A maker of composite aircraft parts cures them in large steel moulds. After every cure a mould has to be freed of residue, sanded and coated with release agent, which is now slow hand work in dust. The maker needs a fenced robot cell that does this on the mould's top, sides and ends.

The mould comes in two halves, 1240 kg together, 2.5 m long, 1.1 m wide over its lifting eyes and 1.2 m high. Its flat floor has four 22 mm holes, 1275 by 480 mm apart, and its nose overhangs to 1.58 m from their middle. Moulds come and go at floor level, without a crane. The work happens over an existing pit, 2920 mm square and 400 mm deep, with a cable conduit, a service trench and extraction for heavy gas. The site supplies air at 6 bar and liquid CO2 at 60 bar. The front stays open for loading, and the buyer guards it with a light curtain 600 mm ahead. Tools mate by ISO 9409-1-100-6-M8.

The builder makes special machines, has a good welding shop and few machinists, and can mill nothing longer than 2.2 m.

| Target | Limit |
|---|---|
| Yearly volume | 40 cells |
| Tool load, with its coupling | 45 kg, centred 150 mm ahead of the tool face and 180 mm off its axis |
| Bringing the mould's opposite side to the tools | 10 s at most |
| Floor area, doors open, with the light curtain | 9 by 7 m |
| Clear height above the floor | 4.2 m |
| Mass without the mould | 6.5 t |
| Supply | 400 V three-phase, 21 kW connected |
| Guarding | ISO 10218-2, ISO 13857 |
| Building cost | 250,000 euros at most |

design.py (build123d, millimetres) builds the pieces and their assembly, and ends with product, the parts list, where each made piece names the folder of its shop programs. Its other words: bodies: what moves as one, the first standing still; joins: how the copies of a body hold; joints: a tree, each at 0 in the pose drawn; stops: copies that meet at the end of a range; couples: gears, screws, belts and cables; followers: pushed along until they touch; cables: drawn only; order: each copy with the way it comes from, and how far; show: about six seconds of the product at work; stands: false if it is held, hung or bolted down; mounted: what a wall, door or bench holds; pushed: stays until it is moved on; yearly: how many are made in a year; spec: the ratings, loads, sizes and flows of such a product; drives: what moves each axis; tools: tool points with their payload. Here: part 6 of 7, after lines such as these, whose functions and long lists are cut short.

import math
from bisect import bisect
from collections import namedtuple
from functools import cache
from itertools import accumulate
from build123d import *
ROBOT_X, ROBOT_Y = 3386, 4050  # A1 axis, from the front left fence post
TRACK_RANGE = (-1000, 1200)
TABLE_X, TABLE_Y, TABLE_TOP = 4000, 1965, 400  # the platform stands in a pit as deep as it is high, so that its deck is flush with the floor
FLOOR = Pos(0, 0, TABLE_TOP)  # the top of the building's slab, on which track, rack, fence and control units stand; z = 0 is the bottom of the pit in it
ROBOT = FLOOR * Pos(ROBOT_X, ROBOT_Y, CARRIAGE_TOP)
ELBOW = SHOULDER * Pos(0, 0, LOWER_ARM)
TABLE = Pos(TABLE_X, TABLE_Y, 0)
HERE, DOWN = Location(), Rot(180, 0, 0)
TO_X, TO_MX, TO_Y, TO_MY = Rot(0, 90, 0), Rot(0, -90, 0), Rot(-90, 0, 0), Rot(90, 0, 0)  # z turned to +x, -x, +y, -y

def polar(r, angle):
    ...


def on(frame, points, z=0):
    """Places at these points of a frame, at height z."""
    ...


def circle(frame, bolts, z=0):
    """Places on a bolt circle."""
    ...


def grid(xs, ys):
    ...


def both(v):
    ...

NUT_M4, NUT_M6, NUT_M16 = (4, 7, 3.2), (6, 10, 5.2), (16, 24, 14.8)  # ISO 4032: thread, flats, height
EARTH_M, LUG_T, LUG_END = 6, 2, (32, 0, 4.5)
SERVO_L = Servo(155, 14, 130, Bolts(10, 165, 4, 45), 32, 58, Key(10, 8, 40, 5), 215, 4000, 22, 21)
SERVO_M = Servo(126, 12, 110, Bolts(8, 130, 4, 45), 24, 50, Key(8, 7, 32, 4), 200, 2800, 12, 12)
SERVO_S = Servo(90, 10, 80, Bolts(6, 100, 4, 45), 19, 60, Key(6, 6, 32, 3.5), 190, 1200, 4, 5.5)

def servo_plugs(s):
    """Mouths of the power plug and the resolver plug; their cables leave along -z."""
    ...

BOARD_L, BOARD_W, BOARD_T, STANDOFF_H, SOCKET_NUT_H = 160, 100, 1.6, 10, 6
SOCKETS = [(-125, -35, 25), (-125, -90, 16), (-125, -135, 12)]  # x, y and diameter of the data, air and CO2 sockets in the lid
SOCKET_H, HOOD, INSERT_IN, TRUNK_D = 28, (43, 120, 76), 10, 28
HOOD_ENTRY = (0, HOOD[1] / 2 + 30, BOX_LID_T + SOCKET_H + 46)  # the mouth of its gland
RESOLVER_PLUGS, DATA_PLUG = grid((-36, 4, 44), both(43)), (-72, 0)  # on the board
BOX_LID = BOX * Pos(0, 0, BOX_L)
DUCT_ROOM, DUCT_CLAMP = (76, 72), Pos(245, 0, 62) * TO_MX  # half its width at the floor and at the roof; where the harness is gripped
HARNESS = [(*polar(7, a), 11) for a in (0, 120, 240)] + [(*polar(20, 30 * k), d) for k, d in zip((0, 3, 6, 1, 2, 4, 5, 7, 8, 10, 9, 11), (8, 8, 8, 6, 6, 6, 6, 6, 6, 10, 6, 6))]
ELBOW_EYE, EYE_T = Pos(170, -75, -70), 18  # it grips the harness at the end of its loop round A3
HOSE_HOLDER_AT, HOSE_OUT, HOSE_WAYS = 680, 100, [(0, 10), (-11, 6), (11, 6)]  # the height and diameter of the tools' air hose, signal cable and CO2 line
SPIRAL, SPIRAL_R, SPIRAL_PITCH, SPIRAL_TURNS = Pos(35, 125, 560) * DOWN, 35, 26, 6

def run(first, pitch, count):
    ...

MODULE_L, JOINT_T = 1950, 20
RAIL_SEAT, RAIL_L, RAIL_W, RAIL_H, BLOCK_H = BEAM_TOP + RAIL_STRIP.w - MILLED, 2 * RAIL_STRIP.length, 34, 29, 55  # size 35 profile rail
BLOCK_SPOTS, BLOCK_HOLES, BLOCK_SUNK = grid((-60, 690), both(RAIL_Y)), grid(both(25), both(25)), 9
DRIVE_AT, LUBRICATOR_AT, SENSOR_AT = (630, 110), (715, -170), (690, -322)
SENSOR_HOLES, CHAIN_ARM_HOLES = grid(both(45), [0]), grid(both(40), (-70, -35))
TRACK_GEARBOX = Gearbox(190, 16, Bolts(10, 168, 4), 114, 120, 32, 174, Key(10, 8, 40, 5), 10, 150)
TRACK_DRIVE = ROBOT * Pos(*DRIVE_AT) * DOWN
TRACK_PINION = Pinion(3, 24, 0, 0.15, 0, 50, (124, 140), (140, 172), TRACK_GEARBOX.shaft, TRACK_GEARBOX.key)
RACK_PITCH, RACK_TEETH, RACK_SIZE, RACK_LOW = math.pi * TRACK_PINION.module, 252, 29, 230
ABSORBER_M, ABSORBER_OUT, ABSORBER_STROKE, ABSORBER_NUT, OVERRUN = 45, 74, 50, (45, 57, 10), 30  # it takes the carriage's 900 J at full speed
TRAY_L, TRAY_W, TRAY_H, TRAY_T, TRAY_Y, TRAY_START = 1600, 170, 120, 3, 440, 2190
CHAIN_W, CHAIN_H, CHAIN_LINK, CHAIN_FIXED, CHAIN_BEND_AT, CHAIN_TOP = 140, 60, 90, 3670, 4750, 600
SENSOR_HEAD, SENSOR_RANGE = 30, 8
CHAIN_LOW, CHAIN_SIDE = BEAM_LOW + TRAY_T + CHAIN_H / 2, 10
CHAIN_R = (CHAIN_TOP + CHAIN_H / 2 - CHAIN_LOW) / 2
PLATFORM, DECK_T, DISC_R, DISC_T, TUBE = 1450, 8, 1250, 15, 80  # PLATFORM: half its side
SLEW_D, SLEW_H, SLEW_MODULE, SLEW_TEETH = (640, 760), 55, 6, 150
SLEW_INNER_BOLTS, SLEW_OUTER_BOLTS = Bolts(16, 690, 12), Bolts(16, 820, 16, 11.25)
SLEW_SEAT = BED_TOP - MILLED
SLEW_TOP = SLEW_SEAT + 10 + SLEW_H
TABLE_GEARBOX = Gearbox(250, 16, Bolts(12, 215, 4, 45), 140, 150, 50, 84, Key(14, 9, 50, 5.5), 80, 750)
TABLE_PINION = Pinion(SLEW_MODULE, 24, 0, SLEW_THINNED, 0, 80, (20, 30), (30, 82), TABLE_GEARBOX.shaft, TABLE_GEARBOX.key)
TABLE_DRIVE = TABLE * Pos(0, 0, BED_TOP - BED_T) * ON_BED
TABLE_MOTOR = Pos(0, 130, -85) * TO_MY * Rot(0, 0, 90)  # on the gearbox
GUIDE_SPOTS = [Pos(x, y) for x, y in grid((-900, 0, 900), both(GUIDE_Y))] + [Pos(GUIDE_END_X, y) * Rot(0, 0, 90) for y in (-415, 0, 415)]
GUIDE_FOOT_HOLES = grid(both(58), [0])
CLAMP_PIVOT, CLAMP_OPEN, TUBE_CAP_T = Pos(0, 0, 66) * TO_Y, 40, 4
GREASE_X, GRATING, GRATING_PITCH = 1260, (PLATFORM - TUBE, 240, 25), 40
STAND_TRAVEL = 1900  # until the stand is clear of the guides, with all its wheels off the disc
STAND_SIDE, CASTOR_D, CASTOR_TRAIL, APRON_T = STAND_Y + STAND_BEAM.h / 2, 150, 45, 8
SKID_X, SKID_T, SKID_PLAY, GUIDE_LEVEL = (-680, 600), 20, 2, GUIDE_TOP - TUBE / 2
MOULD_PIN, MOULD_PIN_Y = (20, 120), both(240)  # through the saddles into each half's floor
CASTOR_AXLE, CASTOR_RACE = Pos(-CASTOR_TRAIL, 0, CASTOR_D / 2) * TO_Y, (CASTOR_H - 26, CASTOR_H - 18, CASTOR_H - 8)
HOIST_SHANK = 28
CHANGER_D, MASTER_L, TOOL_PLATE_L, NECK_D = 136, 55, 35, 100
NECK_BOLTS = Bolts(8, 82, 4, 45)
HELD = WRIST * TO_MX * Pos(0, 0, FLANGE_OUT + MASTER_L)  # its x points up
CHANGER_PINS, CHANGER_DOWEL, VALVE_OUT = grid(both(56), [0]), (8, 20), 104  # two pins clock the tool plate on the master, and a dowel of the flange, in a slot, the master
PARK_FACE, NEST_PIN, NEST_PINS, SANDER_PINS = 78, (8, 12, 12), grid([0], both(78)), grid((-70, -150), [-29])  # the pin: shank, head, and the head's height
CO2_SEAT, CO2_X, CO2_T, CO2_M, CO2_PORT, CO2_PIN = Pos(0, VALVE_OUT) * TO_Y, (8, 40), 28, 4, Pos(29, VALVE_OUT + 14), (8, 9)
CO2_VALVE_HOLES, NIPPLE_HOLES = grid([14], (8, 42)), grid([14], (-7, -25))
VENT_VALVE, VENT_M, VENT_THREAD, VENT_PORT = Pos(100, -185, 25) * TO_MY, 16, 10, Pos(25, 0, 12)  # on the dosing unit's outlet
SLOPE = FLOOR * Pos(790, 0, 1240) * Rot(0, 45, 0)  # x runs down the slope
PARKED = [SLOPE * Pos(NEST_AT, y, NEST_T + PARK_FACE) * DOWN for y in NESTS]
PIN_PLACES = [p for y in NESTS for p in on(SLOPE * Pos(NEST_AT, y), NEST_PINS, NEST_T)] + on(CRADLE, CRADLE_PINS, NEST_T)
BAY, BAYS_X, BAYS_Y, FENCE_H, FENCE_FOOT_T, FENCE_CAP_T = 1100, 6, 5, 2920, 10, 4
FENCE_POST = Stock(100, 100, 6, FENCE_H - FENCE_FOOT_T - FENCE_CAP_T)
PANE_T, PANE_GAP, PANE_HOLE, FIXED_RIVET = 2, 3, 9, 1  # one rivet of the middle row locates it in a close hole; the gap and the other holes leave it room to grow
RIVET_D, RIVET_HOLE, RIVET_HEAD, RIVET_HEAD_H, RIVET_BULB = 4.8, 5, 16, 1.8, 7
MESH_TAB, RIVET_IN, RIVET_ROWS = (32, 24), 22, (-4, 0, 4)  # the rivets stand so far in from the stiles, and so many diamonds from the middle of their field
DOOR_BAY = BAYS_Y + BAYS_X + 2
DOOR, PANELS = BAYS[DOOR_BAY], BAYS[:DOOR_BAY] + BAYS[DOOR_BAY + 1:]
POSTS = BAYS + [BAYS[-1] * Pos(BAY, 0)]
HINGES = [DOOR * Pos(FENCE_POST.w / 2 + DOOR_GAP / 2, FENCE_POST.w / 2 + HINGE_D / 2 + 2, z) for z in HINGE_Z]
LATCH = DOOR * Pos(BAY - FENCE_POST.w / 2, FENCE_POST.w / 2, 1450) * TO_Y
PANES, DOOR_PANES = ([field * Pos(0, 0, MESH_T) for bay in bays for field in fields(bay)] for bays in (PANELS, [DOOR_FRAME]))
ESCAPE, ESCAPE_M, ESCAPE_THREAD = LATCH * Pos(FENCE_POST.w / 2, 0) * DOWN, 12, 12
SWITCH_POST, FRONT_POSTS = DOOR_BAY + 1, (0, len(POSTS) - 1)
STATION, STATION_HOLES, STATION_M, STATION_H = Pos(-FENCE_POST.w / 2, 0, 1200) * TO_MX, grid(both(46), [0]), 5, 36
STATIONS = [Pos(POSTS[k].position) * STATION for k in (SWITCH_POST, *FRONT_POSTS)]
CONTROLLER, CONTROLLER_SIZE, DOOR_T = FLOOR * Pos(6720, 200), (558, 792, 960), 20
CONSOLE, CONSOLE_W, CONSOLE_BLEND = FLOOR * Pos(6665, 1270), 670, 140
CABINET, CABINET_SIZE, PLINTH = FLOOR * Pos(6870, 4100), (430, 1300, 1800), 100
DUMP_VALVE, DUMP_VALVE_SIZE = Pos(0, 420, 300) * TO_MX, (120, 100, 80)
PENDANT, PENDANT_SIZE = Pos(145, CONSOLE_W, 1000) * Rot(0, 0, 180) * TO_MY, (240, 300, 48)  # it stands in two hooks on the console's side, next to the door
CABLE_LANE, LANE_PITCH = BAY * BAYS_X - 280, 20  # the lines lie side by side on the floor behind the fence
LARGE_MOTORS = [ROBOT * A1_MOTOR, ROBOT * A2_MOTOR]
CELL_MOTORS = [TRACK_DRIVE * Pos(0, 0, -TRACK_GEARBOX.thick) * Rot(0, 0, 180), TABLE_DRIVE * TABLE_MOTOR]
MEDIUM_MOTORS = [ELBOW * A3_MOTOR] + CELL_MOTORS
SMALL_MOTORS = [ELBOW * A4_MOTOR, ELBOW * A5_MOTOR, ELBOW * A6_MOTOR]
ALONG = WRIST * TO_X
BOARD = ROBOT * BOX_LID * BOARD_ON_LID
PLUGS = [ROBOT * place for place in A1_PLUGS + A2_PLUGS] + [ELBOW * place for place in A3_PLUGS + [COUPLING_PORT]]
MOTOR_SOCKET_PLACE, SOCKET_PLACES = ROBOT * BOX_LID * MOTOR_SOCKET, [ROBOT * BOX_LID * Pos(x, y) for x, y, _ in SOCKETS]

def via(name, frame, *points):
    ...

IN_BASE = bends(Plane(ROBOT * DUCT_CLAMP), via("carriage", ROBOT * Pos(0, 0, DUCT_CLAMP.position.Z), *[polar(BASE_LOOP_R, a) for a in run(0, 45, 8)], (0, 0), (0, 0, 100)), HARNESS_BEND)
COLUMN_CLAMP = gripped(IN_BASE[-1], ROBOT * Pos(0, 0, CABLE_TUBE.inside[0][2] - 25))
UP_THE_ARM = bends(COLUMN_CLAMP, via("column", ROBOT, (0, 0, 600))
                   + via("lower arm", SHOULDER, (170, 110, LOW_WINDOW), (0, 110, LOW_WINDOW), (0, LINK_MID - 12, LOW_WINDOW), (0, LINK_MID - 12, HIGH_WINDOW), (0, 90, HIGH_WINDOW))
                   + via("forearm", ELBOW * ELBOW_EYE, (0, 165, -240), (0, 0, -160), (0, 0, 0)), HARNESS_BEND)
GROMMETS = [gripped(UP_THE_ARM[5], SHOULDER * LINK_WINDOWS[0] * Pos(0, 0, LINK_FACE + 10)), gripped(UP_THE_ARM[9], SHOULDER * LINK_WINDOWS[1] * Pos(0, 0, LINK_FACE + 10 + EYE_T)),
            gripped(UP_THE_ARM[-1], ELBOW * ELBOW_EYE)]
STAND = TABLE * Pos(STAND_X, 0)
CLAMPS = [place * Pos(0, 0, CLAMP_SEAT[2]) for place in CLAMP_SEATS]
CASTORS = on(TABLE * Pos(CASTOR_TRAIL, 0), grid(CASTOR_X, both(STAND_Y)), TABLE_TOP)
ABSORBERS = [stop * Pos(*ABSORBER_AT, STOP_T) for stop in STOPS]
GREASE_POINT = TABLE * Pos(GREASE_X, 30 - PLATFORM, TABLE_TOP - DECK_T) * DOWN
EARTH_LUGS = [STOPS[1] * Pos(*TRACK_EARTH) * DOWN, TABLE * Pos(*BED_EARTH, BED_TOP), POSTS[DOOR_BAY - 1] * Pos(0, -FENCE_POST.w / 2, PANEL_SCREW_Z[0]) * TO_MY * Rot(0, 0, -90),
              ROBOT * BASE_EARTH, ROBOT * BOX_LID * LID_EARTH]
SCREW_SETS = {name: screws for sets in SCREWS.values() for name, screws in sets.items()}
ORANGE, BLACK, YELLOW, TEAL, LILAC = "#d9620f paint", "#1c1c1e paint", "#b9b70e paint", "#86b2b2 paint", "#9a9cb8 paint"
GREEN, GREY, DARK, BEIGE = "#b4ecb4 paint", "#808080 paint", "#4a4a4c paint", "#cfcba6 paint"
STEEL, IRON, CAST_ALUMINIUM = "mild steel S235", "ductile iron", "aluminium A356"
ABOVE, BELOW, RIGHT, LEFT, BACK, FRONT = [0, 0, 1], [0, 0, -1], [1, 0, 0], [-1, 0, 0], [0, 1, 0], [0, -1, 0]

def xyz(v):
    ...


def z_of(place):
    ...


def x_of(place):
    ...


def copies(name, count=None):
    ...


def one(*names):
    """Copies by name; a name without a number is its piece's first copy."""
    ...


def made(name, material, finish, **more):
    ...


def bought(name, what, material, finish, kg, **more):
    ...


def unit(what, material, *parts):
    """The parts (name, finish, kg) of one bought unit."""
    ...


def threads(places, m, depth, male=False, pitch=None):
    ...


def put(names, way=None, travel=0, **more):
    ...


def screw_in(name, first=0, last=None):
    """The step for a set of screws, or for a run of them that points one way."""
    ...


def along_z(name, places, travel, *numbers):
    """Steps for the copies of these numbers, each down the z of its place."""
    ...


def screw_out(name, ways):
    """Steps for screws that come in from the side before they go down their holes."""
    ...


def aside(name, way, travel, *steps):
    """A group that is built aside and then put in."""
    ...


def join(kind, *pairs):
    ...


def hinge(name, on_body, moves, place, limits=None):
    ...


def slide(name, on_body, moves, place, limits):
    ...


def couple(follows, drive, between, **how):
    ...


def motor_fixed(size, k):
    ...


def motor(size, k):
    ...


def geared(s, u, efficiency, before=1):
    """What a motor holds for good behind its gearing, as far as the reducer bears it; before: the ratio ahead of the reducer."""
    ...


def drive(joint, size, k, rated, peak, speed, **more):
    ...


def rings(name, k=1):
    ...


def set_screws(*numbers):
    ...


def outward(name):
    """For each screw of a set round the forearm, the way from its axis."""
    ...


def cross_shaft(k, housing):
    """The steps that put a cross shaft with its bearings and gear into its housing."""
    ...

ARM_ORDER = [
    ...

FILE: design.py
    *screw_out("Stem screw", outward("Stem screw")), *set_screws(8), *along_z("Screw plug", PLUGS, 20, 7),
    *aside("trunnion", FRONT, 80, *cross_shaft(1, "Trunnion"), put(rings("Yoke bearing"), FRONT, 60)), put(copies("Trunnion washer", 6), FRONT, 20), screw_in("Trunnion screw"),
    *aside("A6 reducer", LEFT, 50, put(["A6 reducer case", "A6 reducer output", "A6 eccentric shaft"]), put("A6 mitre gear-4", RIGHT, 20)),
    *aside("nose", LEFT, 40, put("Nose cap"), put("A6 seal", LEFT, 20)), screw_in("Nose screw"),
    *aside("tool flange", LEFT, 30, put("Tool flange"), put("Changer dowel", LEFT, 20)), screw_in("Flange screw"),
    *aside("cartridge", FRONT, 80, *cross_shaft(2, "Cartridge")), screw_in("Cartridge screw"),
    put(copies("Cheek pulley", 2), FRONT, 40), *set_screws(5, 6), put("Cheek belt", FRONT, 30), put(["Belt idler", "Idler roller"], FRONT, 40), screw_in("Idler screw"),
    put("Near cover", FRONT, 50), screw_in("Near cover screw"), put("Far cover", BACK, 40), screw_in("Far cover screw"),
]


def steel(finish, *names):
    return {name: entry for piece in names for name, entry in made(piece, STEEL, finish).items()}


def welds(first, second, pairs):
    return [[f"{first}-{a}", f"{second}-{b}", "weld"] for a, b in pairs]


def alike(count):
    return [(k + 1, k + 1) for k in range(count)]


def post(k):
    """The copy that stands at POSTS[k]."""
    return f"Front post-{FRONT_POSTS.index(k) + 1}" if k in FRONT_POSTS else "Switch post-1" if k == SWITCH_POST else f"Fence post-{k - (k > SWITCH_POST)}"


def panel(k):
    """Stiles, rails and meshes of a panel."""
    pair = lambda name: [f"{name}-{2 * k + 1}", f"{name}-{2 * k + 2}"]
    return pair("Stile"), pair("Panel rail") + [f"Mid rail-{k + 1}", f"Toe guard-{k + 1}"], pair("Mesh")


DOOR_LEAF = one("Hinge stile", "Handle stile"), copies("Door rail", 2) + one("Door mid rail", "Door toe guard"), copies("Door mesh", 2)
# Mesh, pane and rivets of each field; the door's two come last.
GLAZING = [(mesh, pane, copies("Pane rivet", 2 * len(RIVET_ROWS) * k)[-2 * len(RIVET_ROWS):])
           for k, (mesh, pane) in enumerate(zip(copies("Mesh", len(PANES)) + copies("Door mesh", 2), copies("Pane", len(PANES)) + copies("Door pane", 2)), 1)]
RAIL_SET, TRACK_UNIT, TABLE_UNIT = "profile rail and carriage 35, standard, 3840 long, 49.5 kN", *(
    f"{kind}, {g.ratio} to 1, {g.torque} N m" for kind, g in (("planetary gearbox size 115", TRACK_GEARBOX), ("bevel planetary gearbox size 140", TABLE_GEARBOX)))
SLEW_UNIT, CHANGER_UNIT = "four-point slewing ring 640 x 912, outer teeth module 6", "pneumatic ball-lock tool changer, 60 kg, ISO 9409-1-100-6-M8, locked without air, with 24 V 5/2 valve module and lock sensors"
NECK = {"threads": threads(circle(DOWN, NECK_BOLTS, -TOOL_PLATE_L), 8, 18)}
SANDER_UNIT = "force-controlled orbital sander, 130 mm pad, air motor 400 W, self-extracting into its dust filter"
ABSORBER_UNIT = f"safety shock absorber M{ABSORBER_M} x 1.5, stroke {ABSORBER_STROKE}, 1360 J"
CLAMP_UNIT = "horizontal toggle clamp 5 kN with four-hole foot, pad and tapered locating nose, self-locking past centre"
CELL_PIECES = {
    **steel("#d8d8d8 paint", "Track foot"), **steel(GREY, "Track sleeper", "Track beam", "Track joint", "Track end", "Rack ledge", "Track stop", "Sensor target"), **steel(TEAL, "Rail strip"), **steel("#f4f4f4 paint", "Track cover"),
    **steel(BLACK, "Chain tray", "Chain arm"), **steel(ORANGE, "Carriage plate"),
    **made("Track pinion", "case-hardening steel 16MnCr5", "bright steel"), **made("Table pinion", "case-hardening steel 16MnCr5", "bright steel"),
    **steel(TEAL, "Platform post", "Platform rail", "Platform tie", "Deck joist", "Joist leg", "Platform foot", "Floor beam", "Cross beam", "Pedestal", "Bearing bed", "Deck plate"),
    **steel(GREEN, "Table hub", "Rib foot", "Table rib", "Disc half"),
    **steel(YELLOW, "Guide foot", "Guide post", "Side guide", "End guide", "Guide cap", "Clamp seat"), **steel(LILAC, "Stand beam", "Stand cross tube", "Stand deck", "Stand skid", "Stand bumper", "Stand apron", "Saddle"),
    **steel(TEAL, "Rack foot", "Rack leg", "Rack arm", "Rack cap", "Rack gusset", "Rack beam", "Rack frame", "Rack rail", "Rack bar", "Tool nest", "Sander cradle"),
    **steel(YELLOW, "Post foot", "Fence post", "Front post", "Switch post", "Post cap", "Stile", "Panel rail", "Mid rail", "Hinge stile", "Handle stile", "Door rail", "Door mid rail", "Toe guard", "Door toe guard"),
    **bought("Rail", RAIL_SET, "bearing steel", "blackened steel", 24), **bought("Runner block", RAIL_SET, "bearing steel", "ground steel", 1.45, threads=threads(on(HERE, BLOCK_HOLES, BLOCK_H), 8, 12)),
    **bought("Rack", "ground rack module 3, 29 x 29, 2375 long", "steel C45", "ground steel", 13.5),
    **bought("Shock absorber", ABSORBER_UNIT, "steel", "blackened steel", 1.2, threads=threads([HERE], ABSORBER_M, 110, True, 1.5)), **bought("Absorber rod", ABSORBER_UNIT, "steel", "chrome", 0.2),
    **bought("Absorber nut", "lock nut M45 x 1.5", "steel", "blackened steel", 0.1, threads=threads([Pos(0, 0, ABSORBER_NUT[2])], ABSORBER_M, ABSORBER_NUT[2], pitch=1.5)),
    **bought("Earth lug", "tubular cable lug 16 mm2, M6", "copper", "zinc steel", 0.014),
    **{name: {"bought": f"ISO4032 M{NUT_M6[0]}"} for name in ("Chain nut", "Earth nut")}, **{name: {"bought": f"ISO4032 M{NUT_M16[0]}"} for name in ("Hoist nut", "Track joint nut")},
    **{name: {"bought": "ISO2338 {}x{}".format(*size)} for name, size in (("Mould pin", MOULD_PIN), ("Track dowel", (12, 2 * JOINT_T)), ("Changer dowel", CHANGER_DOWEL))},
    "Gearbox washer": {"bought": "ISO7089 M12"},
    **bought("Nest pin", "locating pin with shoulder and cone, head 12, shank 8, hardened", "tool steel", "ground steel", 0.012),
    **bought("Grease point", "grease nipple DIN 71412 in a block for welding, with a 6 mm tube fitting", STEEL, DARK, 0.2),
    **bought("Grating", "steel floor grating {} x {} x {}, mesh 40".format(*GRATING), STEEL, GREY, 11),
    **bought("Floor duct", "walk-over floor duct 470 x 36, 2000 long", "aluminium", "#d8d8d8 paint", 10.5),
    **unit(f"energy chain {CHAIN_W} x {CHAIN_H}, bend radius 225, 28 links with end brackets", "PA6-GF30", ("Chain run", "black plastic", 2.3), ("Chain loop", "black plastic", 3.2)),
    **bought("Track gearbox case", TRACK_UNIT, "steel", BLACK, 7, threads=threads(circle(DOWN, SERVO_M.bolts, TRACK_GEARBOX.thick), 8, TRACK_GEARBOX.thick)),
    **unit(TRACK_UNIT, "alloy steel", ("Track gearbox output", "bright steel", 3), ("Track gearbox input", "bright steel", 0.35)),
    **bought("Table gearbox case", TABLE_UNIT, "cast iron", BLACK, 20, threads=threads(circle(TABLE_MOTOR * DOWN, SERVO_M.bolts), 8, 18)),
    **unit(TABLE_UNIT, "alloy steel", ("Table gearbox output", "bright steel", 4), ("Table gearbox input", "bright steel", 0.7)),
    **bought("Lubricator", "automatic grease lubricator 500 cm3, 24 V, M16 outlet", "PA6", "#a01018 plastic", 1.5, threads=threads([HERE], 16, 20, True)),
    **bought("Overtravel sensor", f"inductive safety sensor 24 V, two channels, {SENSOR_RANGE} mm range", "aluminium", BLACK, 2, threads=threads(on(HERE, SENSOR_HOLES), 8, 18)),
    **bought("Slewing inner ring", SLEW_UNIT, "alloy steel", "bright steel", 55),
    **bought("Slewing outer ring", SLEW_UNIT, "alloy steel", "bright steel", 74, threads=threads(circle(HERE, SLEW_OUTER_BOLTS, SLEW_H), 16, 32)),
    **unit(CLAMP_UNIT, "steel", ("Toggle clamp", "blackened steel", 1.3), ("Clamp arm", "blackened steel", 1.7)), **bought("Clamp pad", CLAMP_UNIT, "polyurethane rubber", "black rubber", 0.008),
    **unit(f"heavy swivel castor {CASTOR_D}, 900 kg, plate for welding", STEEL, ("Castor", DARK, 0.9), ("Castor fork", DARK, 1.4), ("Castor wheel", DARK, 4)),
    **bought("Hoist ring", "swivel hoist ring M16", "alloy steel", DARK, 0.7, threads=threads([HERE], 16, HOIST_SHANK, True)),
    **bought("Front mould half", "the customer's cure mould, front half", "steel", LILAC, 620, prop=True), **bought("Rear mould half", "the customer's cure mould, rear half", "steel", LILAC, 620, prop=True),
    **bought("Changer master", CHANGER_UNIT, "aluminium", "#12841c paint", 2),
    **{name: entry for part, kg, points in (("Changer valve", 0.35, CO2_VALVE_HOLES), ("Tool plate", 1.3, NIPPLE_HOLES))
       for name, entry in bought(part, CHANGER_UNIT, "aluminium", "#12841c paint", kg, threads=threads(on(CO2_SEAT, points), CO2_M, 10)).items()},
    **bought("CO2 valve", "solenoid valve for liquid CO2, 24 V, shut without power, with self-sealing coupling, 150 bar", "stainless steel", "bright steel", 0.3),
    **bought("CO2 nipple", "coupling nipple in a block for liquid CO2, 150 bar", "stainless steel", "bright steel", 0.2),
    **bought("CO2 vent valve", "vent valve for liquid CO2, 24 V, open without power, 150 bar, with relief valve set to 80 bar", "brass", "brass", 0.9, threads=threads([HERE], VENT_M, VENT_THREAD, True, 1.5)),
    **bought("Sander", SANDER_UNIT, "aluminium", BEIGE, 13, **NECK), **bought("Sander pad", SANDER_UNIT, "PA6", "#8c3c14 plastic", 0.4),
    **bought("Blast nozzle", "dry-ice snow blast gun with lance, for liquid CO2 and air", "aluminium", "#5050a0 paint", 3, **NECK), **bought("Applicator", "release agent spray head with 0.4 l cup", "aluminium", DARK, 3.4, **NECK),
    **bought("Blast feeder", "liquid CO2 dosing unit for dry-ice snow, 24 V, shut without power", "aluminium", BEIGE, 9, threads=threads([VENT_VALVE], VENT_M, VENT_THREAD, pitch=1.5)),
    **bought("Mesh", "diamond mesh 127 x 126 x 5 in an angle frame with six fixing tabs, 900 x 1270", STEEL, "#55553c paint", 4.1), **bought("Door mesh", "diamond mesh 124 x 126 x 5 in an angle frame with six fixing tabs, 880 x 1270", STEEL, "#55553c paint", 4.1),
    **made("Pane", "PC", "clear"), **made("Door pane", "PC", "clear"),
    **bought("Pane rivet", f"blind rivet {RIVET_D} x 10, large flange {RIVET_HEAD}, aluminium, grip 4 to 6", "aluminium AlMg3.5", "aluminium", 0.0018, set=True),
    **unit("weld-on lift-off hinge 20 x 120", STEEL, ("Hinge pin half", DARK, 0.25), ("Hinge socket half", DARK, 0.2)),
    **bought("Door switch", "coded safety switch with magnetic guard locking and a port for an escape release, 24 V, two channels", "PA6-GF30", "black plastic", 0.5,
             threads=threads([LATCH.inverse() * ESCAPE], ESCAPE_M, ESCAPE_THREAD + 3)),
    **bought("Escape release", "escape release with mushroom knob, for 100 mm posts, M12", "aluminium", "red paint", 0.09, threads=threads([HERE], ESCAPE_M, ESCAPE_THREAD, True)),
    **unit("emergency stop in a slim box, 24 V, two channels", "PA6-GF30", ("Stop station", "#b9b70e plastic", 0.1), ("Station button", "red plastic", 0.015)),
    **bought("Pendant", "teach pendant 24 V with three-position enabling switch, emergency stop, mode key and 10 m of cable", "ABS", "dark grey plastic", 1.4),
    **bought("Inside handle", "bow handle 140, holes at 120", "PA6-GF30", "black plastic", 0.06), **bought("Door handle", "door handle with coded locking tongue", "PA6-GF30", "black plastic", 0.3),
    **unit("robot controller 400 V 13 kVA, with eight servo amplifiers, fieldbus and safety board (twelve two-channel inputs, reset input, two safe outputs, safety-rated zone monitoring of arm and track to PL d)", "steel", ("Controller", "#303030 paint", 138), ("Controller door", "#b07c14 paint", 12), ("Main switch", "black plastic", 0.4)),
    **unit("operator console 24 V with 19 inch touch panel, emergency stop, reset button, pendant hooks and signal tower", "steel", ("Console", GREY, 110), ("Screen", "black plastic", 2.5), ("Stop button", "red plastic", 0.05),
           ("Reset button", "#303c60 plastic", 0.03), ("Green light", "#2c7040 plastic", 0.15), ("Amber light", "#a88420 plastic", 0.15), ("Red light", "#902424 plastic", 0.3)),
    **unit("switch cabinet 400 V 63 A with PLC, breakers, 24 V 20 A supply, filter fan and two-channel safety exhaust valve G1/2", "steel", ("Cabinet", GREY, 260), ("Fan vent", "black plastic", 1), ("Filter vent", "black plastic", 0.4),
           ("Cabinet handle", "black plastic", 0.15), ("Cabinet display", "black plastic", 0.3), ("Dump valve", "aluminium", 2.5)),
}
CELL_BODIES = {
    "floor": [],
    "carriage": one("Carriage plate", *copies("Runner block", 4), "Track gearbox case", *motor_fixed("Medium", 2), "Lubricator", "Overtravel sensor", "Chain arm", "Chain loop"),
    "track pinion": one("Track gearbox output", "Track pinion"), "track rotor": one("Track gearbox input", "Medium motor rotor-2"),
    "table": one("Slewing outer ring", "Table hub", *copies("Rib foot", 8), *copies("Table rib", 8), *copies("Disc half", 2), *copies("Guide foot", 9), *copies("Guide post", 9), *copies("Side guide", 2), "End guide",
                 *copies("Guide cap", 6), *copies("Clamp seat", 2), *copies("Toggle clamp", 2)),
    "stand": one(*copies("Stand beam", 2), *copies("Stand cross tube", 3), *copies("Stand deck", 2), *copies("Stand skid", 4), *copies("Stand bumper", 2), *copies("Stand apron", 2), *copies("Saddle", 2),
                 *copies("Castor", 4), *copies("Hoist ring", 8), *copies("Hoist nut", 8), *copies("Mould pin", 4), "Front mould half", "Rear mould half"),
    **{f"clamp {k}": [f"Clamp arm-{k}", f"Clamp pad-{k}"] for k in (1, 2)},
    **{f"{name} {k + 1}": [copy] for name, piece, count in (("swivel", "Castor fork", 4), ("wheel", "Castor wheel", 4), ("absorber", "Absorber rod", 2))
       for k, copy in enumerate(copies(piece, count))},
    "table pinion": one("Table gearbox output", "Table pinion"), "table rotor": one("Table gearbox input", "Medium motor rotor-3"),
    "flange": one("Changer master", "Changer valve", "CO2 valve", "Changer dowel", "Tool plate", "Sander"), "sander pad": one("Sander pad"),
    "door": [name for names in DOOR_LEAF for name in names] + one(*copies("Hinge socket half", 4), "Door handle", "Inside handle")
            + [name for _, pane, rivets in GLAZING[-2:] for name in (pane, *rivets)],
}
# All welds are MAG fillet welds; each frame is painted after welding.
# Each gearbox clamps its motor's shaft in its input sleeve
CELL_JOINS = [
    *welds("Track foot", "Track sleeper", [(k + 1, k // 2 + 1) for k in range(12)]), *welds("Track sleeper", "Track beam", grid((1, 2, 3), (1, 2)) + grid((4, 5, 6), (3, 4))),
    *[seam for name in ("Track end", "Track stop", "Track joint") for seam in welds(name, "Track beam", [(k // 2 + 1, k + 1) for k in range(4)])], *welds("Rail strip", "Track beam", alike(4)),
    *welds("Rack ledge", "Track beam", [(1, 2), (2, 4), (3, 4)]), *welds("Sensor target", "Track beam", [(1, 1), (2, 3)]), *welds("Track cover", "Track beam", [(1, 1), (2, 3)]),
    *welds("Chain tray", "Track sleeper", [(1, 2), (1, 3), (2, 4), (2, 5)]),
    *welds("Platform rail", "Platform post", [(4 * side + k + 1, (5 * side + p) % 20 + 1) for side in range(4) for k, ends in enumerate(((0, 1), (1, 2), (3, 4), (4, 5))) for p in ends]),
    *welds("Platform foot", "Platform rail", [(side + 1, rail % 16 + 1) for side in range(4) for rail in (4 * side, 4 * side - 1)]),
    *welds("Platform post", "Platform post", [(5 * side + 3, 5 * side + 4) for side in range(4)]),
    *welds("Floor beam", "Platform post", [(1, 2), (1, 15), (2, 5), (2, 12)]), *welds("Platform rail", "Floor beam", [(17, 1), (18, 1), (19, 2), (20, 2)]),
    *welds("Platform rail", "Platform post", [(17, 20), (18, 17), (19, 7), (20, 10)]), *welds("Cross beam", "Floor beam", grid((1, 2), (1, 2))),
    *welds("Pedestal", "Cross beam", [(k + 1, k % 2 + 1) for k in range(6)]), *welds("Pedestal", "Bearing bed", grid(range(1, 7), [1])),
    *welds("Platform tie", "Platform rail", [(k + 1, k // 2 + 21) for k in range(8)] + [(2 * side + 1, 4 * side + 1) for side in range(4)]),
    *welds("Platform rail", "Platform rail", [(side + 21, (4 * side - 1) % 16 + 1) for side in range(4)]), *welds("Grease point", "Deck plate", [(1, 4)]), *welds("Grating", "Floor beam", [(1, 1), (1, 2)]),
    *welds("Platform rail", "Floor beam", [(21, 1), (23, 2)]), *welds("Platform rail", "Platform rail", [(22, 19), (24, 18)]),
    *welds("Platform tie", "Floor beam", [(4, 2), (8, 1)]), *welds("Platform tie", "Platform rail", [(2, 17), (6, 20)]),
    *welds("Joist leg", "Deck joist", [(k + 1, k % 2 + 1) for k in range(4)]), *welds("Joist leg", "Platform rail", [(1, 15), (2, 14)]), *welds("Deck joist", "Deck plate", [(1, 3), (2, 2)]),
    *welds("Deck plate", "Platform post", [(side + 1, (5 * side + p) % 20 + 1) for side in range(4) for p in range(8, 13)]),
    *welds("Table rib", "Rib foot", alike(8)), *welds("Table rib", "Disc half", grid((1, 2, 3, 4, 5), [1]) + grid((5, 6, 7, 8, 1), [2])),
    *welds("Guide foot", "Guide post", alike(9)), *welds("Guide post", "Side guide", [(k + 1, k % 2 + 1) for k in range(6)]), *welds("Guide post", "End guide", grid((7, 8, 9), [1])),
    *welds("Clamp seat", "End guide", grid((1, 2), [1])),
    *welds("Stand cross tube", "Stand beam", grid((1, 2, 3), (1, 2))), *welds("Stand deck", "Stand beam", alike(2)), *welds("Saddle", "Stand deck", grid((1, 2), (1, 2))),
    *welds("Castor", "Stand beam", [(k + 1, k % 2 + 1) for k in range(4)]), *welds("Mould pin", "Saddle", [(k + 1, k // 2 + 1) for k in range(4)]),
    *welds("Stand skid", "Stand beam", [(k + 1, k % 2 + 1) for k in range(4)]), *welds("Stand bumper", "Stand beam", alike(2)), *welds("Stand apron", "Stand beam", alike(2)),
    *welds("Guide cap", "Side guide", [(k + 1, k // 2 + 1) for k in range(4)]), *welds("Guide cap", "End guide", [(5, 1), (6, 1)]), *welds("Rack cap", "Rack arm", [(k + 1, k // 2 + 1) for k in range(4)]),
    *join("press", *zip(copies("Nest pin", 8), sorted(2 * copies("Tool nest", 3)) + 2 * ["Sander cradle"]), *grid(copies("Track dowel", 2), ["Track joint"]), ("Changer dowel", "Tool flange")),
    *join("rests", *grid(("Front mould half", "Rear mould half"), copies("Saddle", 2)),
          ("Blast nozzle", "Tool nest-1"), ("Applicator", "Tool nest-2"), ("Blast feeder", "Tool nest-3"), ("Pendant", "Console")),
    *welds("Rack foot", "Rack leg", alike(2)), *welds("Rack arm", "Rack leg", alike(2)), *welds("Rack gusset", "Rack leg", [(k + 1, k // 4 + 1) for k in range(8)] + [(9, 1), (10, 2)]),
    *welds("Rack beam", "Rack arm", [(1, 1), (1, 2)]), *welds("Rack frame", "Rack arm", alike(2)), *welds("Rack rail", "Rack frame", grid((1, 2), (1, 2))),
    *welds("Rack bar", "Rack rail", grid(range(1, 9), (1, 2))), *welds("Tool nest", "Rack bar", [(k // 2 + 1, k + 3) for k in range(6)]), *welds("Sander cradle", "Rack bar", [(1, 1), (1, 2)]),
    *join("weld", *[(f"{part}-{k + 1}", post(k)) for k in range(len(POSTS)) for part in ("Post foot", "Post cap")]),
    *join("weld", *[pair for sides, bars, meshes in [panel(k) for k in range(len(PANELS))] + [DOOR_LEAF] for pair in grid(sides, bars + meshes)]),
    *join("stake", *[(rivet, mesh) for mesh, _, rivets in GLAZING for rivet in rivets], *[(rivets[FIXED_RIVET], pane) for _, pane, rivets in GLAZING]),
    *join("weld", *grid(copies("Hinge pin half", 4), [post(DOOR_BAY)]), *grid(copies("Hinge socket half", 4), ["Hinge stile"])),
    *join("press", ("Track pinion", "Track gearbox output"), ("Table pinion", "Table gearbox output"), ("Track gearbox input", "Medium motor rotor-2"), ("Table gearbox input", "Medium motor rotor-3")),
]
CELL_JOINTS = [
    slide("track", "floor", "carriage", ROBOT * Pos(*BLOCK_SPOTS[0], -70) * TO_X, TRACK_RANGE),
    hinge("table", "floor", "table", TABLE * Pos(0, 0, SLEW_TOP - SLEW_H / 2), (-180, 180)),
    hinge("track pinion", "carriage", "track pinion", TRACK_DRIVE), hinge("track rotor", "carriage", "track rotor", CELL_MOTORS[0]),
    hinge("table pinion", "floor", "table pinion", TABLE_DRIVE), hinge("table rotor", "floor", "table rotor", CELL_MOTORS[1]),
    {**hinge("door", "floor", "door", HINGES[0], (0, 135)), "holds_by": "hand", "lifts_off": True},
    *[{**hinge(f"clamp {k}", "table", f"clamp {k}", clamp * CLAMP_PIVOT, (0, CLAMP_OPEN)), "holds_by": [f"Toggle clamp-{k}", f"Clamp arm-{k}"]} for k, clamp in enumerate(CLAMPS, 1)],
    {**slide("stand", "table", "stand", STAND * Pos(0, 0, GUIDE_LEVEL) * TO_MX, (0, STAND_TRAVEL)), "after": {"clamp 1": CLAMP_OPEN, "clamp 2": CLAMP_OPEN},
     "holds_by": one("Clamp pad", "Stand deck"), "lifts_off": True, "comes_out": True},
    *[{**joint, "holds_by": "hand"} for k, castor in enumerate(CASTORS, 1)
      for joint in (hinge(f"swivel {k}", "stand", f"swivel {k}", castor * Pos(0, 0, CASTOR_RACE[1])), hinge(f"wheel {k}", f"swivel {k}", f"wheel {k}", castor * CASTOR_AXLE))],
    *[{**slide(f"absorber {k}", "floor", f"absorber {k}", place, (-ABSORBER_STROKE, 0)), "holds_by": "load"} for k, place in enumerate(ABSORBERS, 1)],
]
CELL_COUPLES = [
    couple("track pinion", "track", ("Track pinion", "Rack"), ratio=-360 / (TRACK_PINION.teeth * RACK_PITCH)),
    couple("track rotor", "track pinion", ("Track gearbox input", "Track gearbox output"), ratio=TRACK_GEARBOX.ratio, unit=True),
    couple("table pinion", "table", ("Table pinion", "Slewing outer ring"), ratio=-SLEW_TEETH / TABLE_PINION.teeth),
    couple("table rotor", "table pinion", ("Table gearbox input", "Table gearbox output"), ratio=TABLE_GEARBOX.ratio, unit=True),
]
# The gearboxes pass 90 and 85 %, the open teeth 95 %. The carriage comes to speed in 0.3 s, the loaded table in 0.5 s.
CELL_DRIVES = [drive("track", "Medium", 2, 0.95 * geared(SERVO_M, TRACK_GEARBOX, 0.9) * 2000 / (TRACK_PINION.module * TRACK_PINION.teeth), 5000, 1500),
               drive("table", "Medium", 3, 0.95 * geared(SERVO_M, TABLE_GEARBOX, 0.85) * SLEW_TEETH / TABLE_PINION.teeth, 7000, 25),
               {"joint": "sander", "by": one("Sander", "Sander pad"), "rated": 0.5, "peak": 1, "speed": 48000, "brake": False}]


def leaf_steps(frame, sides, bars, meshes):
    out = z_of(frame * TO_Y)
    return [put(sides), put(bars, out, 80), put(meshes, out, 40)]


def pane_steps(frame, glazing):
    """The panes go on once the frame is welded and coated; the rivets in the wide holes are set with a spacer nose, so that a pane can slide under their heads."""
    out = z_of(frame * TO_Y)
    return [put([pane for _, pane, _ in glazing], out, 40), put([rivet for _, _, rivets in glazing for rivet in rivets], out, 40)]


def panel_steps(k):
    bay = PANELS[k]
    inward = Plane(bay * TO_MY).z_dir
    screws_in = [put(copies("Panel screw")[n:n + 2], path=[xyz(Plane(SCREW_SETS["Panel screw"][2][n]).z_dir * 100), xyz(inward * 200)]) for n in (4 * k, 4 * k + 2)]
    return [*aside(f"panel {k + 1}", xyz(inward), 150, *leaf_steps(bay, *panel(k)), *pane_steps(bay, GLAZING[2 * k:2 * k + 2])), *screws_in]


def earth_steps(k):
    return [*along_z("Earth lug", EARTH_LUGS, 20, k), screw_in("Earth screw", k - 1, k)]


def track_module(k, ledges):
    """The steps that weld one half of the track's bed."""
    own = lambda name, count: copies(name, 2 * count)[(k - 1) * count:k * count]
    return [put(own("Track foot", 6)), put(own("Track sleeper", 3), ABOVE, 50), put(own("Track beam", 2), ABOVE, 50), put([f"Track {part}-{k}" for part in ("end", "stop", "joint")], ABOVE, 250),
            put(own("Rail strip", 2) + ledges, ABOVE, 250), put(f"Sensor target-{k}", FRONT, 150), put([f"Track cover-{k}", f"Chain tray-{k}"], ABOVE, 300)]


TRACK_ORDER = [
    *aside("left module", None, 0, *track_module(1, ["Rack ledge-1"])), *aside("right module", RIGHT, 100, *track_module(2, ["Rack ledge-2", "Rack ledge-3"])),
    screw_in("Levelling screw"), screw_in("Track joint screw"), put(copies("Track joint nut", 6), LEFT, 30), put(copies("Track dowel", 2), RIGHT, 50),
    put(copies("Rail", 2) + ["Rack"], ABOVE, 200), screw_in("Rail screw"), screw_in("Rack screw"),
    put(["Shock absorber-1", "Absorber rod-1"], RIGHT, 120), put("Absorber nut-1", LEFT, 100), put(["Shock absorber-2", "Absorber rod-2"], LEFT, 120), put("Absorber nut-2", RIGHT, 100), *earth_steps(1),
    put(copies("Runner block", 2), LEFT, 1700), put(["Runner block-3", "Runner block-4"], RIGHT, 1850), put("Carriage plate", ABOVE, 60), screw_in("Block screw"),
    *aside("track drive", ABOVE, 220, put(["Track gearbox case", "Track gearbox output", "Track gearbox input"]), put("Track pinion", BELOW, 60)), screw_in("Track gearbox screw"),
    put(motor("Medium", 2), ABOVE, 80), screw_in("Track motor screw"), put("Lubricator", ABOVE, 250), put("Overtravel sensor", FRONT, 100), screw_in("Overtravel sensor screw"),
    put("Chain arm", ABOVE, 250), screw_in("Chain arm screw"), put(["Chain run", "Chain loop"], ABOVE, 200), screw_in("Chain screw"), screw_in("Chain anchor screw"), put(copies("Chain nut", 2), BELOW, 15),
]
ON_SLOPE = z_of(SLOPE)
CELL_ORDER = [
    *aside("changer", LEFT, 40, put(["Changer master", "Changer valve"]), put("CO2 valve", BACK, 20), screw_in("CO2 valve screw")), screw_in("Changer screw"),
    *aside("sander", LEFT, 40, put(["Sander", "Sander pad"]), put("Tool plate-1", RIGHT, 20), screw_in("Sander screw")),
    *aside("platform", ABOVE, 100,
           put([f"Platform post-{k + 1}" for k in range(20) if k % 5 != 3]), put([f"Platform post-{k + 1}" for k in range(3, 20, 5)], ABOVE, 420),
           *[put(copies("Platform rail", 4 * side + 4)[-4:], ABOVE, 420) for side in range(4)], put(copies("Platform foot", 4), ABOVE, 420), put(copies("Floor beam", 2), ABOVE, 420),
           put(copies("Platform rail", 20)[16:] + copies("Cross beam", 2), ABOVE, 420), put(copies("Platform rail", 24)[20:], ABOVE, 420),
           put(copies("Platform tie", 8) + copies("Joist leg", 4) + ["Grating"], ABOVE, 420), put(copies("Deck joist", 2), ABOVE, 100),
           put(copies("Pedestal", 6), ABOVE, 350), put("Bearing bed", ABOVE, 250), *earth_steps(2), put(["Deck plate-1", "Deck plate-3"], ABOVE, 50), put(["Deck plate-2", "Deck plate-4"], ABOVE, 50), put("Grease point", FRONT, 60),
           put(["Slewing inner ring", "Slewing outer ring"], ABOVE, 250), screw_in("Slewing ring screw"),
           *aside("table drive", BELOW, 300, put(["Table gearbox case", "Table gearbox output", "Table gearbox input"]), put("Table pinion", ABOVE, 80),
                  put(motor("Medium", 3), RIGHT, 80), screw_in("Table motor screw")),
           put(copies("Gearbox washer", 4), BELOW, 20), screw_in("Table gearbox screw")),
    put("Table hub", ABOVE, 150),
    *aside("disc", ABOVE, 150, put(copies("Rib foot", 8)), put(copies("Table rib", 8), ABOVE, 50), put("Disc half-1", ABOVE, 50), put("Disc half-2", ABOVE, 50)), screw_in("Hub screw"),
    *aside("guides", ABOVE, 50, put(copies("Guide foot", 9)), put(copies("Guide post", 9), ABOVE, 50), put(copies("Side guide", 2) + ["End guide"], ABOVE, 50), put(copies("Guide cap", 6), ABOVE, 100),
           put(copies("Clamp seat", 2), ABOVE, 50)),
    *screw_out("Guide screw", [x_of(TABLE * spot * Rot(0, 0, 90)) for spot in GUIDE_SPOTS for _ in GUIDE_FOOT_HOLES]),
    *aside("stand", LEFT, 2300, put(copies("Stand beam", 2)), put(copies("Stand cross tube", 3) + copies("Stand skid", 4) + copies("Stand bumper", 2), ABOVE, 200),
           put(copies("Stand deck", 2), ABOVE, 50), put(copies("Saddle", 2), ABOVE, 50), put(copies("Mould pin", 4), ABOVE, 130), put(copies("Stand apron", 2), BELOW, 50),
           *[put([f"Castor-{k}", f"Castor fork-{k}", f"Castor wheel-{k}"], BELOW, 150) for k in range(1, 5)], put(copies("Hoist ring", 8), ABOVE, 150),
           *[put(copies("Hoist nut", 8)[k::2], path=[[0, 0, -19], xyz(Vector(way) * 60)]) for k, way in enumerate((FRONT, BACK))]),
    *[put([f"Toggle clamp-{k}", f"Clamp arm-{k}", f"Clamp pad-{k}"], ABOVE, 150) for k in (1, 2)], screw_in("Clamp screw"), put("Front mould half", ABOVE, 100), put("Rear mould half", ABOVE, 1300),
    *aside("tool rack", ABOVE, 100,
           put(copies("Rack foot", 2)), put(copies("Rack leg", 2), ABOVE, 50), put(copies("Rack gusset", 8), ABOVE, 800), put(copies("Rack arm", 2), ABOVE, 50), put(["Rack gusset-9", "Rack gusset-10"], RIGHT, 320),
           put(copies("Rack cap", 4), ABOVE, 150), put(["Rack beam", "Rack frame-1", "Rack frame-2"], ABOVE, 150), put(copies("Rack rail", 2), ON_SLOPE, 80), put(copies("Rack bar", 8), ON_SLOPE, 80),
           put(copies("Tool nest", 3) + ["Sander cradle"], ON_SLOPE, 120), *along_z("Nest pin", PIN_PLACES, 20, *range(1, 9))),
    *aside("nozzle", ON_SLOPE, 200, put("Blast nozzle"), put("Tool plate-2", ON_SLOPE, 20), screw_in("Nozzle screw", 0, 4), put("CO2 nipple", FRONT, 20), screw_in("CO2 nipple screw")),
    {"group": "applicator", "steps": [put("Applicator"), put("Tool plate-3", ON_SLOPE, 20), screw_in("Nozzle screw", 4)]},
    put("@applicator", path=[xyz(Plane(SLOPE).z_dir * (NEST_PIN[2] + 1)), xyz(Plane(SLOPE).x_dir * -140), xyz(Plane(SLOPE).z_dir * 300)]),
    *aside("feeder", ON_SLOPE, 200, put("Blast feeder"), put("CO2 vent valve", BACK, 20)),
    *aside("posts", ABOVE, 100, put(copies("Post foot", len(POSTS))), put([post(k) for k in range(len(POSTS))], ABOVE, 50), put(copies("Post cap", len(POSTS)), ABOVE, 50), put(copies("Hinge pin half", 4), RIGHT, 150)),
    *[step for k in range(len(PANELS)) for step in panel_steps(k)], *earth_steps(3),
    {"group": "door", "steps": [*leaf_steps(DOOR, *DOOR_LEAF), put(copies("Hinge socket half", 4), RIGHT, 50), *pane_steps(DOOR, GLAZING[-2:])]},
    put("@door", path=[[0, 0, 45], [0, -7, 0], [150, 0, 0]]), put("Door switch", RIGHT, 150), screw_in("Door switch screw"), put("Door handle", RIGHT, 80), screw_in("Handle screw"),
    put("Escape release", LEFT, 130), put("Inside handle", LEFT, 30), screw_in("Inside handle screw"), *[put([f"Stop station-{k}", f"Station button-{k}"], LEFT, 30) for k in (1, 2, 3)], screw_in("Station screw"),
    put(["Controller", "Controller door", "Main switch"], RIGHT, 800),
    put(["Console", "Screen", "Stop button", "Reset button", "Green light", "Amber light", "Red light"], RIGHT, 800), put("Pendant", ABOVE, 450),
    put(["Cabinet", "Fan vent", "Filter vent", *copies("Cabinet handle", 2), "Cabinet display", "Dump valve"], RIGHT, 800), put("Floor duct", ABOVE, 100),
]

def cable(d, corners, finish="black rubber"):
    points = [corner[1] for corner in corners]
    legs = [b - a for a, b in zip(points, points[1:])]
    plain = [0 < k < len(corners) - 1 and len(corner) == 2 for k, corner in enumerate(corners)]
    room = [leg.length * (0.47 if plain[k] and plain[k + 1] else 0.9) for k, leg in enumerate(legs)]
    through = [(corners[0][0], points[0], legs[0])]
    for k, (name, point, *given) in enumerate(corners[1:-1]):
        t = min(room[k], room[k + 1], max(3.6 * d * math.tan(math.radians(legs[k].get_angle(legs[k + 1])) / 2), 2 * d))
        through += [(name, point, *given)] if given else [(name, point + leg.normalized() * way * t, leg) for leg, way in ((legs[k], -1), (legs[k + 1], 1))]
    return {"d": d, "finish": finish, "through": [[name, xyz(p), xyz(way.normalized())] for name, p, way in through + [(corners[-1][0], points[-1], legs[-1])]]}


def in_bundle(frames, a, b):
    """The way of the cable that lies at a, b in the harness."""
    return [(name, plane.from_local_coords((a, b, 0)), plane.z_dir) for name, plane in frames]


def plug_in(name, frame, s, k, back=50):
    """The last two corners, into a motor's power plug (0) or resolver plug (1)."""
    x, y, z = servo_plugs(s)[k]
    return via(name, frame, (x, y, z - back), (x, y, z))


def socket_end(k, side):
    """Two corners out of a socket in the lid: side 1 outside the box, -1 inside."""
    x, y, d = SOCKETS[k]
    z = 62 if side > 0 else -10
    return via("carriage", ROBOT * BOX_LID, (x, y, z), (x, y, z + side * (d + 45 if side > 0 else 42)))


def module_end(y):
    """Two corners out of the motor socket's insert, into the box."""
    return via("carriage", MOTOR_SOCKET_PLACE, (0, y, -INSERT_IN), (0, y, -50))


def board_end(point):
    return via("carriage", BOARD * Pos(*point, STANDOFF_H + BOARD_T), (0, 0, 8), (0, 0, 40))


def riser(a, b):
    """From the connector box round the base and up the cable tube; a and b: the place in the harness."""
    return via("carriage", ROBOT, (300, b, DUCT_CLAMP.position.Z + a)) + in_bundle(IN_BASE + [("column", COLUMN_CLAMP.offset(25))], a, b)


def up_the_arm(a, b):
    """From the column in a loop into the lower arm, up inside it, and in a loop to the eye on the elbow."""
    return riser(a, b) + in_bundle(UP_THE_ARM + [("forearm", GROMMETS[2].offset(EYE_T))], a, b)


def over_the_eye(way, z):
    return way + [("forearm", Vector(way[-1][1].X, way[-1][1].Y, z))]


def spiral(shift):
    """The turns of one of the spiral's three lines."""
    frames = [ALONG * SPIRAL * Rot(0, 0, 90 * k + 180) * Pos(SPIRAL_R, 0, shift + SPIRAL_PITCH * k / 4) for k in range(4 * SPIRAL_TURNS + 1)]
    return [("forearm", frame.position, Plane(frame).y_dir * (2 * math.pi * SPIRAL_R) + Plane(frame).z_dir * SPIRAL_PITCH) for frame in frames]


def to_the_tool(k, start):
    """The air hose (0), the signal cable (1) or the CO2 line (2): along the forearm through the hose holder and the spiral, and round the wrist to its valve on the changer."""
    up, d = HOSE_WAYS[k]
    side, port, shift = 190 + up, -MASTER_L / 2, 0.78 * up
    way = via("forearm", ELBOW, (190 + up, side, 100), (-290, side, 100)) + via("forearm", ALONG, (-up, HOSE_OUT, HOSE_HOLDER_AT + 45), (-up, HOSE_OUT, HOSE_HOLDER_AT - 35), (0, 78, SPIRAL.position.Z + 6 - shift))
    out = via("forearm", ALONG * SPIRAL, (-SPIRAL_R, -55 + up, SPIRAL_PITCH * SPIRAL_TURNS + 6 + shift))
    end = via("flange", HELD, (2 * up, VALVE_OUT + 60, port), (2 * up, VALVE_OUT + CO2_T * (k == 2), port))
    return cable(d, over_the_eye(start + up_the_arm(*HARNESS[12 + k][:2]), ELBOW.position.Z + 100) + way + spiral(shift) + out + end)


def to_the_piston(way):
    """From the changer's valve to the master's lock port (1) or unlock port (-1)."""
    z = -MASTER_L / 2 + 10 * way
    return cable(4, via("flange", HELD, (32 * way, 85, z), (88 * way, 85, z), (88 * way, 0, z), (CHANGER_D / 2 * way, 0, z)))


def to_the_sander(d, z, valve):
    """From the tool plate to one of the sander's valves."""
    return cable(d, via("flange", HELD, (-CHANGER_D / 2, 0, z), (-260, 0, z), (-300 - valve / 8, 0, 130), (-300 - valve / 8, 0, valve), (-290, 0, valve)))


def lane(k, d, y):
    """In the k-th place on the floor behind the fence."""
    return via("floor", FLOOR, (CABLE_LANE - LANE_PITCH * k, y, d / 2))


def from_unit(place, k, d, y):
    """Out of a control unit's back, and down to its lane."""
    y += place.position.Y
    return via("floor", FLOOR, (place.position.X, y, 110), (CABLE_LANE + 170, y, 110)) + lane(k, d, y)


def from_controller(k, d):
    return from_unit(CONTROLLER, k, d, 720 - 40 * k)


def from_cabinet(k, d):
    return from_unit(CABINET, k, d, 72 + 14 * k)


def to_the_pit(k, d, y, z):
    """From a lane down into the site's conduit, and along it into the platform at y and z."""
    return lane(k, d, TABLE_Y + y) + via("floor", TABLE, (CABLE_LANE - LANE_PITCH * k - TABLE_X, y, z), (PLATFORM + 100, y, z))


def behind_the_track(k):
    return ROBOT_Y + 860 - LANE_PITCH * k


def into_the_chain(k, d):
    y, z = ROBOT_Y + TRAY_Y + CHAIN_WAYS[k], CHAIN_LOW + 2 * CHAIN_R
    behind, end = behind_the_track(k), CHAIN_FIXED - 420 + LANE_PITCH * k
    bend = [(CHAIN_BEND_AT + dx, y, CHAIN_LOW + CHAIN_R + dz) for dx, dz in (polar(CHAIN_R * 1.02, a) for a in run(-78.75, 22.5, 8))]
    return via("floor", FLOOR, (end, behind, d / 2), (end, behind, 330), (end, y, 330), (end + 160, y, CHAIN_LOW)) + via("carriage", FLOOR, *bend, (ROBOT_X + 570 - 12 * k, y, z))


def through_the_chain(k, d, start):
    return start + lane(k, d, behind_the_track(k)) + into_the_chain(k, d)


def from_station(k, *corners):
    """Out of a stop station's lower end, down its post to just over the fence's feet, and on by these corners."""
    start = via("floor", STATIONS[k], (-36, 0, 26), (FENCE_FOOT_T + 4 - STATION.position.Z, 0, 26))
    return start + via("floor", FLOOR, *corners)


def to_base(d, socket, start):
    end = socket_end(socket, 1)[::-1]
    return cable(d, start + [("carriage", end[0][1] + Vector(0, 170, 30))] + end, PALE)


def to_hood(start):
    """The trunk: out of the chain, across to the connector box, and along the lid into the motor socket's hood."""
    x, y, z = HOOD_ENTRY
    end = via("carriage", MOTOR_SOCKET_PLACE, (x, y + 130, z), HOOD_ENTRY)
    return cable(TRUNK_D, start[:-1] + [("carriage", Vector(end[0][1].X, start[-1][1].Y, start[-1][1].Z))] + end, PALE)


def from_feeder(k, port):
    """Down the slope out of a port of the dosing unit, and to its place on the floor behind the track."""
    start = via("floor", PARKED[2] * port, (0, 0, 0), (100, 0, 0))
    return start + via("floor", FLOOR, (start[1][1].X, behind_the_track(k), 3))


def earth_wire(corners, name, lug):
    x, y, z = LUG_END
    return cable(7, corners + via(name, EARTH_LUGS[lug], (x + 60, y, z), LUG_END), "#9ab81e rubber")


def motor_cables(axis, name, frame, s, way):
    """Power with brake from the motor socket, and resolver with thermistor from the board."""
    starts = module_end(MODULE_Y[axis]), board_end(RESOLVER_PLUGS[axis])
    return [cable(HARNESS[axis + 6 * k][2], start + way(*HARNESS[axis + 6 * k][:2], plug_in(name, frame, s, k)[0][1]) + plug_in(name, frame, s, k)) for k, start in enumerate(starts)]


def to_a1(a, b, end):
    up = COLUMN_CLAMP.from_local_coords((a, b, 0))
    return riser(a, b) + [("column", Vector(up.X, up.Y, end.Z))]


def to_a2(a, b, end):
    up = COLUMN_CLAMP.from_local_coords((a, b, 150))
    return riser(a, b) + [("column", up), ("column", up + Vector(-140, 20, 0)), ("column", Vector(up.X - 140, end.Y, up.Z))]


def to_elbow(a, b, end):
    way = over_the_eye(up_the_arm(a, b), max(end.Z, ELBOW.position.Z + 10))
    return way + [("forearm", Vector(way[-1][1].X, end.Y, end.Z))] * (abs(end.Y - way[-1][1].Y) > 90)


PALE = "light grey rubber"
MODULE_Y = (46, 28, 10, -8, -20, -32)  # where each axis's cable leaves the motor socket
CHAIN_WAYS = {0: -34, 1: -14, 2: -2.5, 3: 7.5, 7: 15, 8: 23, -1: 31, 4: 41.5}  # across the chain, for each place on the floor
DOOR_POST_Y = LATCH.position.Y - 200
TOWARD_DOOR = lane(9, 6, DOOR_POST_Y) + via("floor", FLOOR, (CABLE_LANE - 100, DOOR_POST_Y, 60), (BAY * BAYS_X + 70, DOOR_POST_Y, 60)) + via("floor", LATCH, (90, 260, 20), (50, 160, 4), (50, 70, 4))
STATION_LINE, PENDANT_PLUG = FENCE_POST.w / 2 + 26, (CONSOLE * PENDANT * Pos(0, 0, PENDANT_SIZE[2] / 2)).position
FROM_DUMP_VALVE = [via("floor", CABINET * DUMP_VALVE, (0, y, DUMP_VALVE_SIZE[2]), (0, y, 150), (-190, y, 150), (-190, y, 380)) for y in both(25)]
CABLES = [
    *motor_cables(0, "column", LARGE_MOTORS[0], SERVO_L, to_a1), *motor_cables(1, "column", LARGE_MOTORS[1], SERVO_L, to_a2), *motor_cables(2, "forearm", MEDIUM_MOTORS[0], SERVO_M, to_elbow),
    *[lead for k, frame in enumerate(SMALL_MOTORS) for lead in motor_cables(k + 3, "forearm", frame, SERVO_S, to_elbow)],
    cable(7, socket_end(0, -1) + board_end(DATA_PLUG)[::-1]),
    *[to_the_tool(k, socket_end(socket, -1)) for k, socket in enumerate((1, 0, 2))], to_the_piston(1), to_the_piston(-1), to_the_sander(10, 10, 310), to_the_sander(6, 25, 250),
    to_hood(through_the_chain(0, TRUNK_D, from_controller(0, TRUNK_D))), to_base(9, 0, through_the_chain(1, 9, from_controller(1, 9))),
    to_base(12, 1, through_the_chain(4, 12, FROM_DUMP_VALVE[1] + lane(4, 12, FROM_DUMP_VALVE[1][0][1].Y))),  # air
    to_base(6, 2, from_feeder(-1, VENT_VALVE * VENT_PORT) + into_the_chain(-1, 6)),  # CO2
    cable(6, via("floor", PARKED[0], (CO2_X[1], CO2_PORT.position.Y, 16), (120, CO2_PORT.position.Y, 16), (120, 60, 50), (120, 13, 50))),  # CO2, from the nipple to the gun
    cable(3, via("flange", HELD, (32, 92, -44), (65, 92, -44), (65, CO2_PORT.position.Y, -44), (CO2_X[1], CO2_PORT.position.Y, -44))),  # the CO2 valve's coil
    cable(4, via("floor", PARKED[2] * VENT_VALVE, (-75, 0, 25), (-120, 0, 25), (-120, 0, 0))),  # the vent valve's coil
    cable(6, from_controller(13, 6) + lane(13, 6, behind_the_track(13)) + from_feeder(13, Pos(170, -40, 25))[::-1], PALE),  # the dosing unit's valves
    *[cable(d, through_the_chain(k + 2, d, from_controller(k + 2, d)) + via("carriage", ROBOT, (560, 300, 260)) + plug_in("carriage", CELL_MOTORS[0], SERVO_M, k, 90), PALE) for k, d in enumerate((11, 6))],
    *[cable(d, from_controller(k + 5, d) + to_the_pit(k + 5, d, -560 - 30 * k, 130) + plug_in("floor", CELL_MOTORS[1], SERVO_M, k, 97), PALE) for k, d in enumerate((11, 6))],
    cable(5, via("carriage", ROBOT, (765, -335, -80), (810, -335, -80), (810, -335, 12), (810, LUBRICATOR_AT[1], 12), (LUBRICATOR_AT[0] + 35, LUBRICATOR_AT[1], 12))),
    cable(6, via("carriage", ROBOT, (*LUBRICATOR_AT, -20), (*LUBRICATOR_AT, -60), (LUBRICATOR_AT[0], 75, -60), (LUBRICATOR_AT[0], 75, -155), (DRIVE_AT[0] + 42, DRIVE_AT[1] - 15, -155)), "white rubber"),  # grease
    cable(6, via("floor", GREASE_POINT, (0, -15, 15), (0, -170, 15)) + via("floor", TABLE, (GREASE_X, 200 - PLATFORM, TUBE + 15), (GREASE_X, -150, TUBE + 15), (150, -150, TUBE + 15), (150, -150, SLEW_SEAT + 32),
                                                                         (*polar(SLEW_D[0] / 2, -45), SLEW_SEAT + 32)), "white rubber"),  # grease
    earth_wire(through_the_chain(8, 7, from_cabinet(8, 7)) + via("carriage", ROBOT, (245, 300, 215)), "carriage", 3),
    earth_wire(module_end(-50) + via("carriage", EARTH_LUGS[4], (LUG_END[0] + 60, 0, 55)), "carriage", 4),
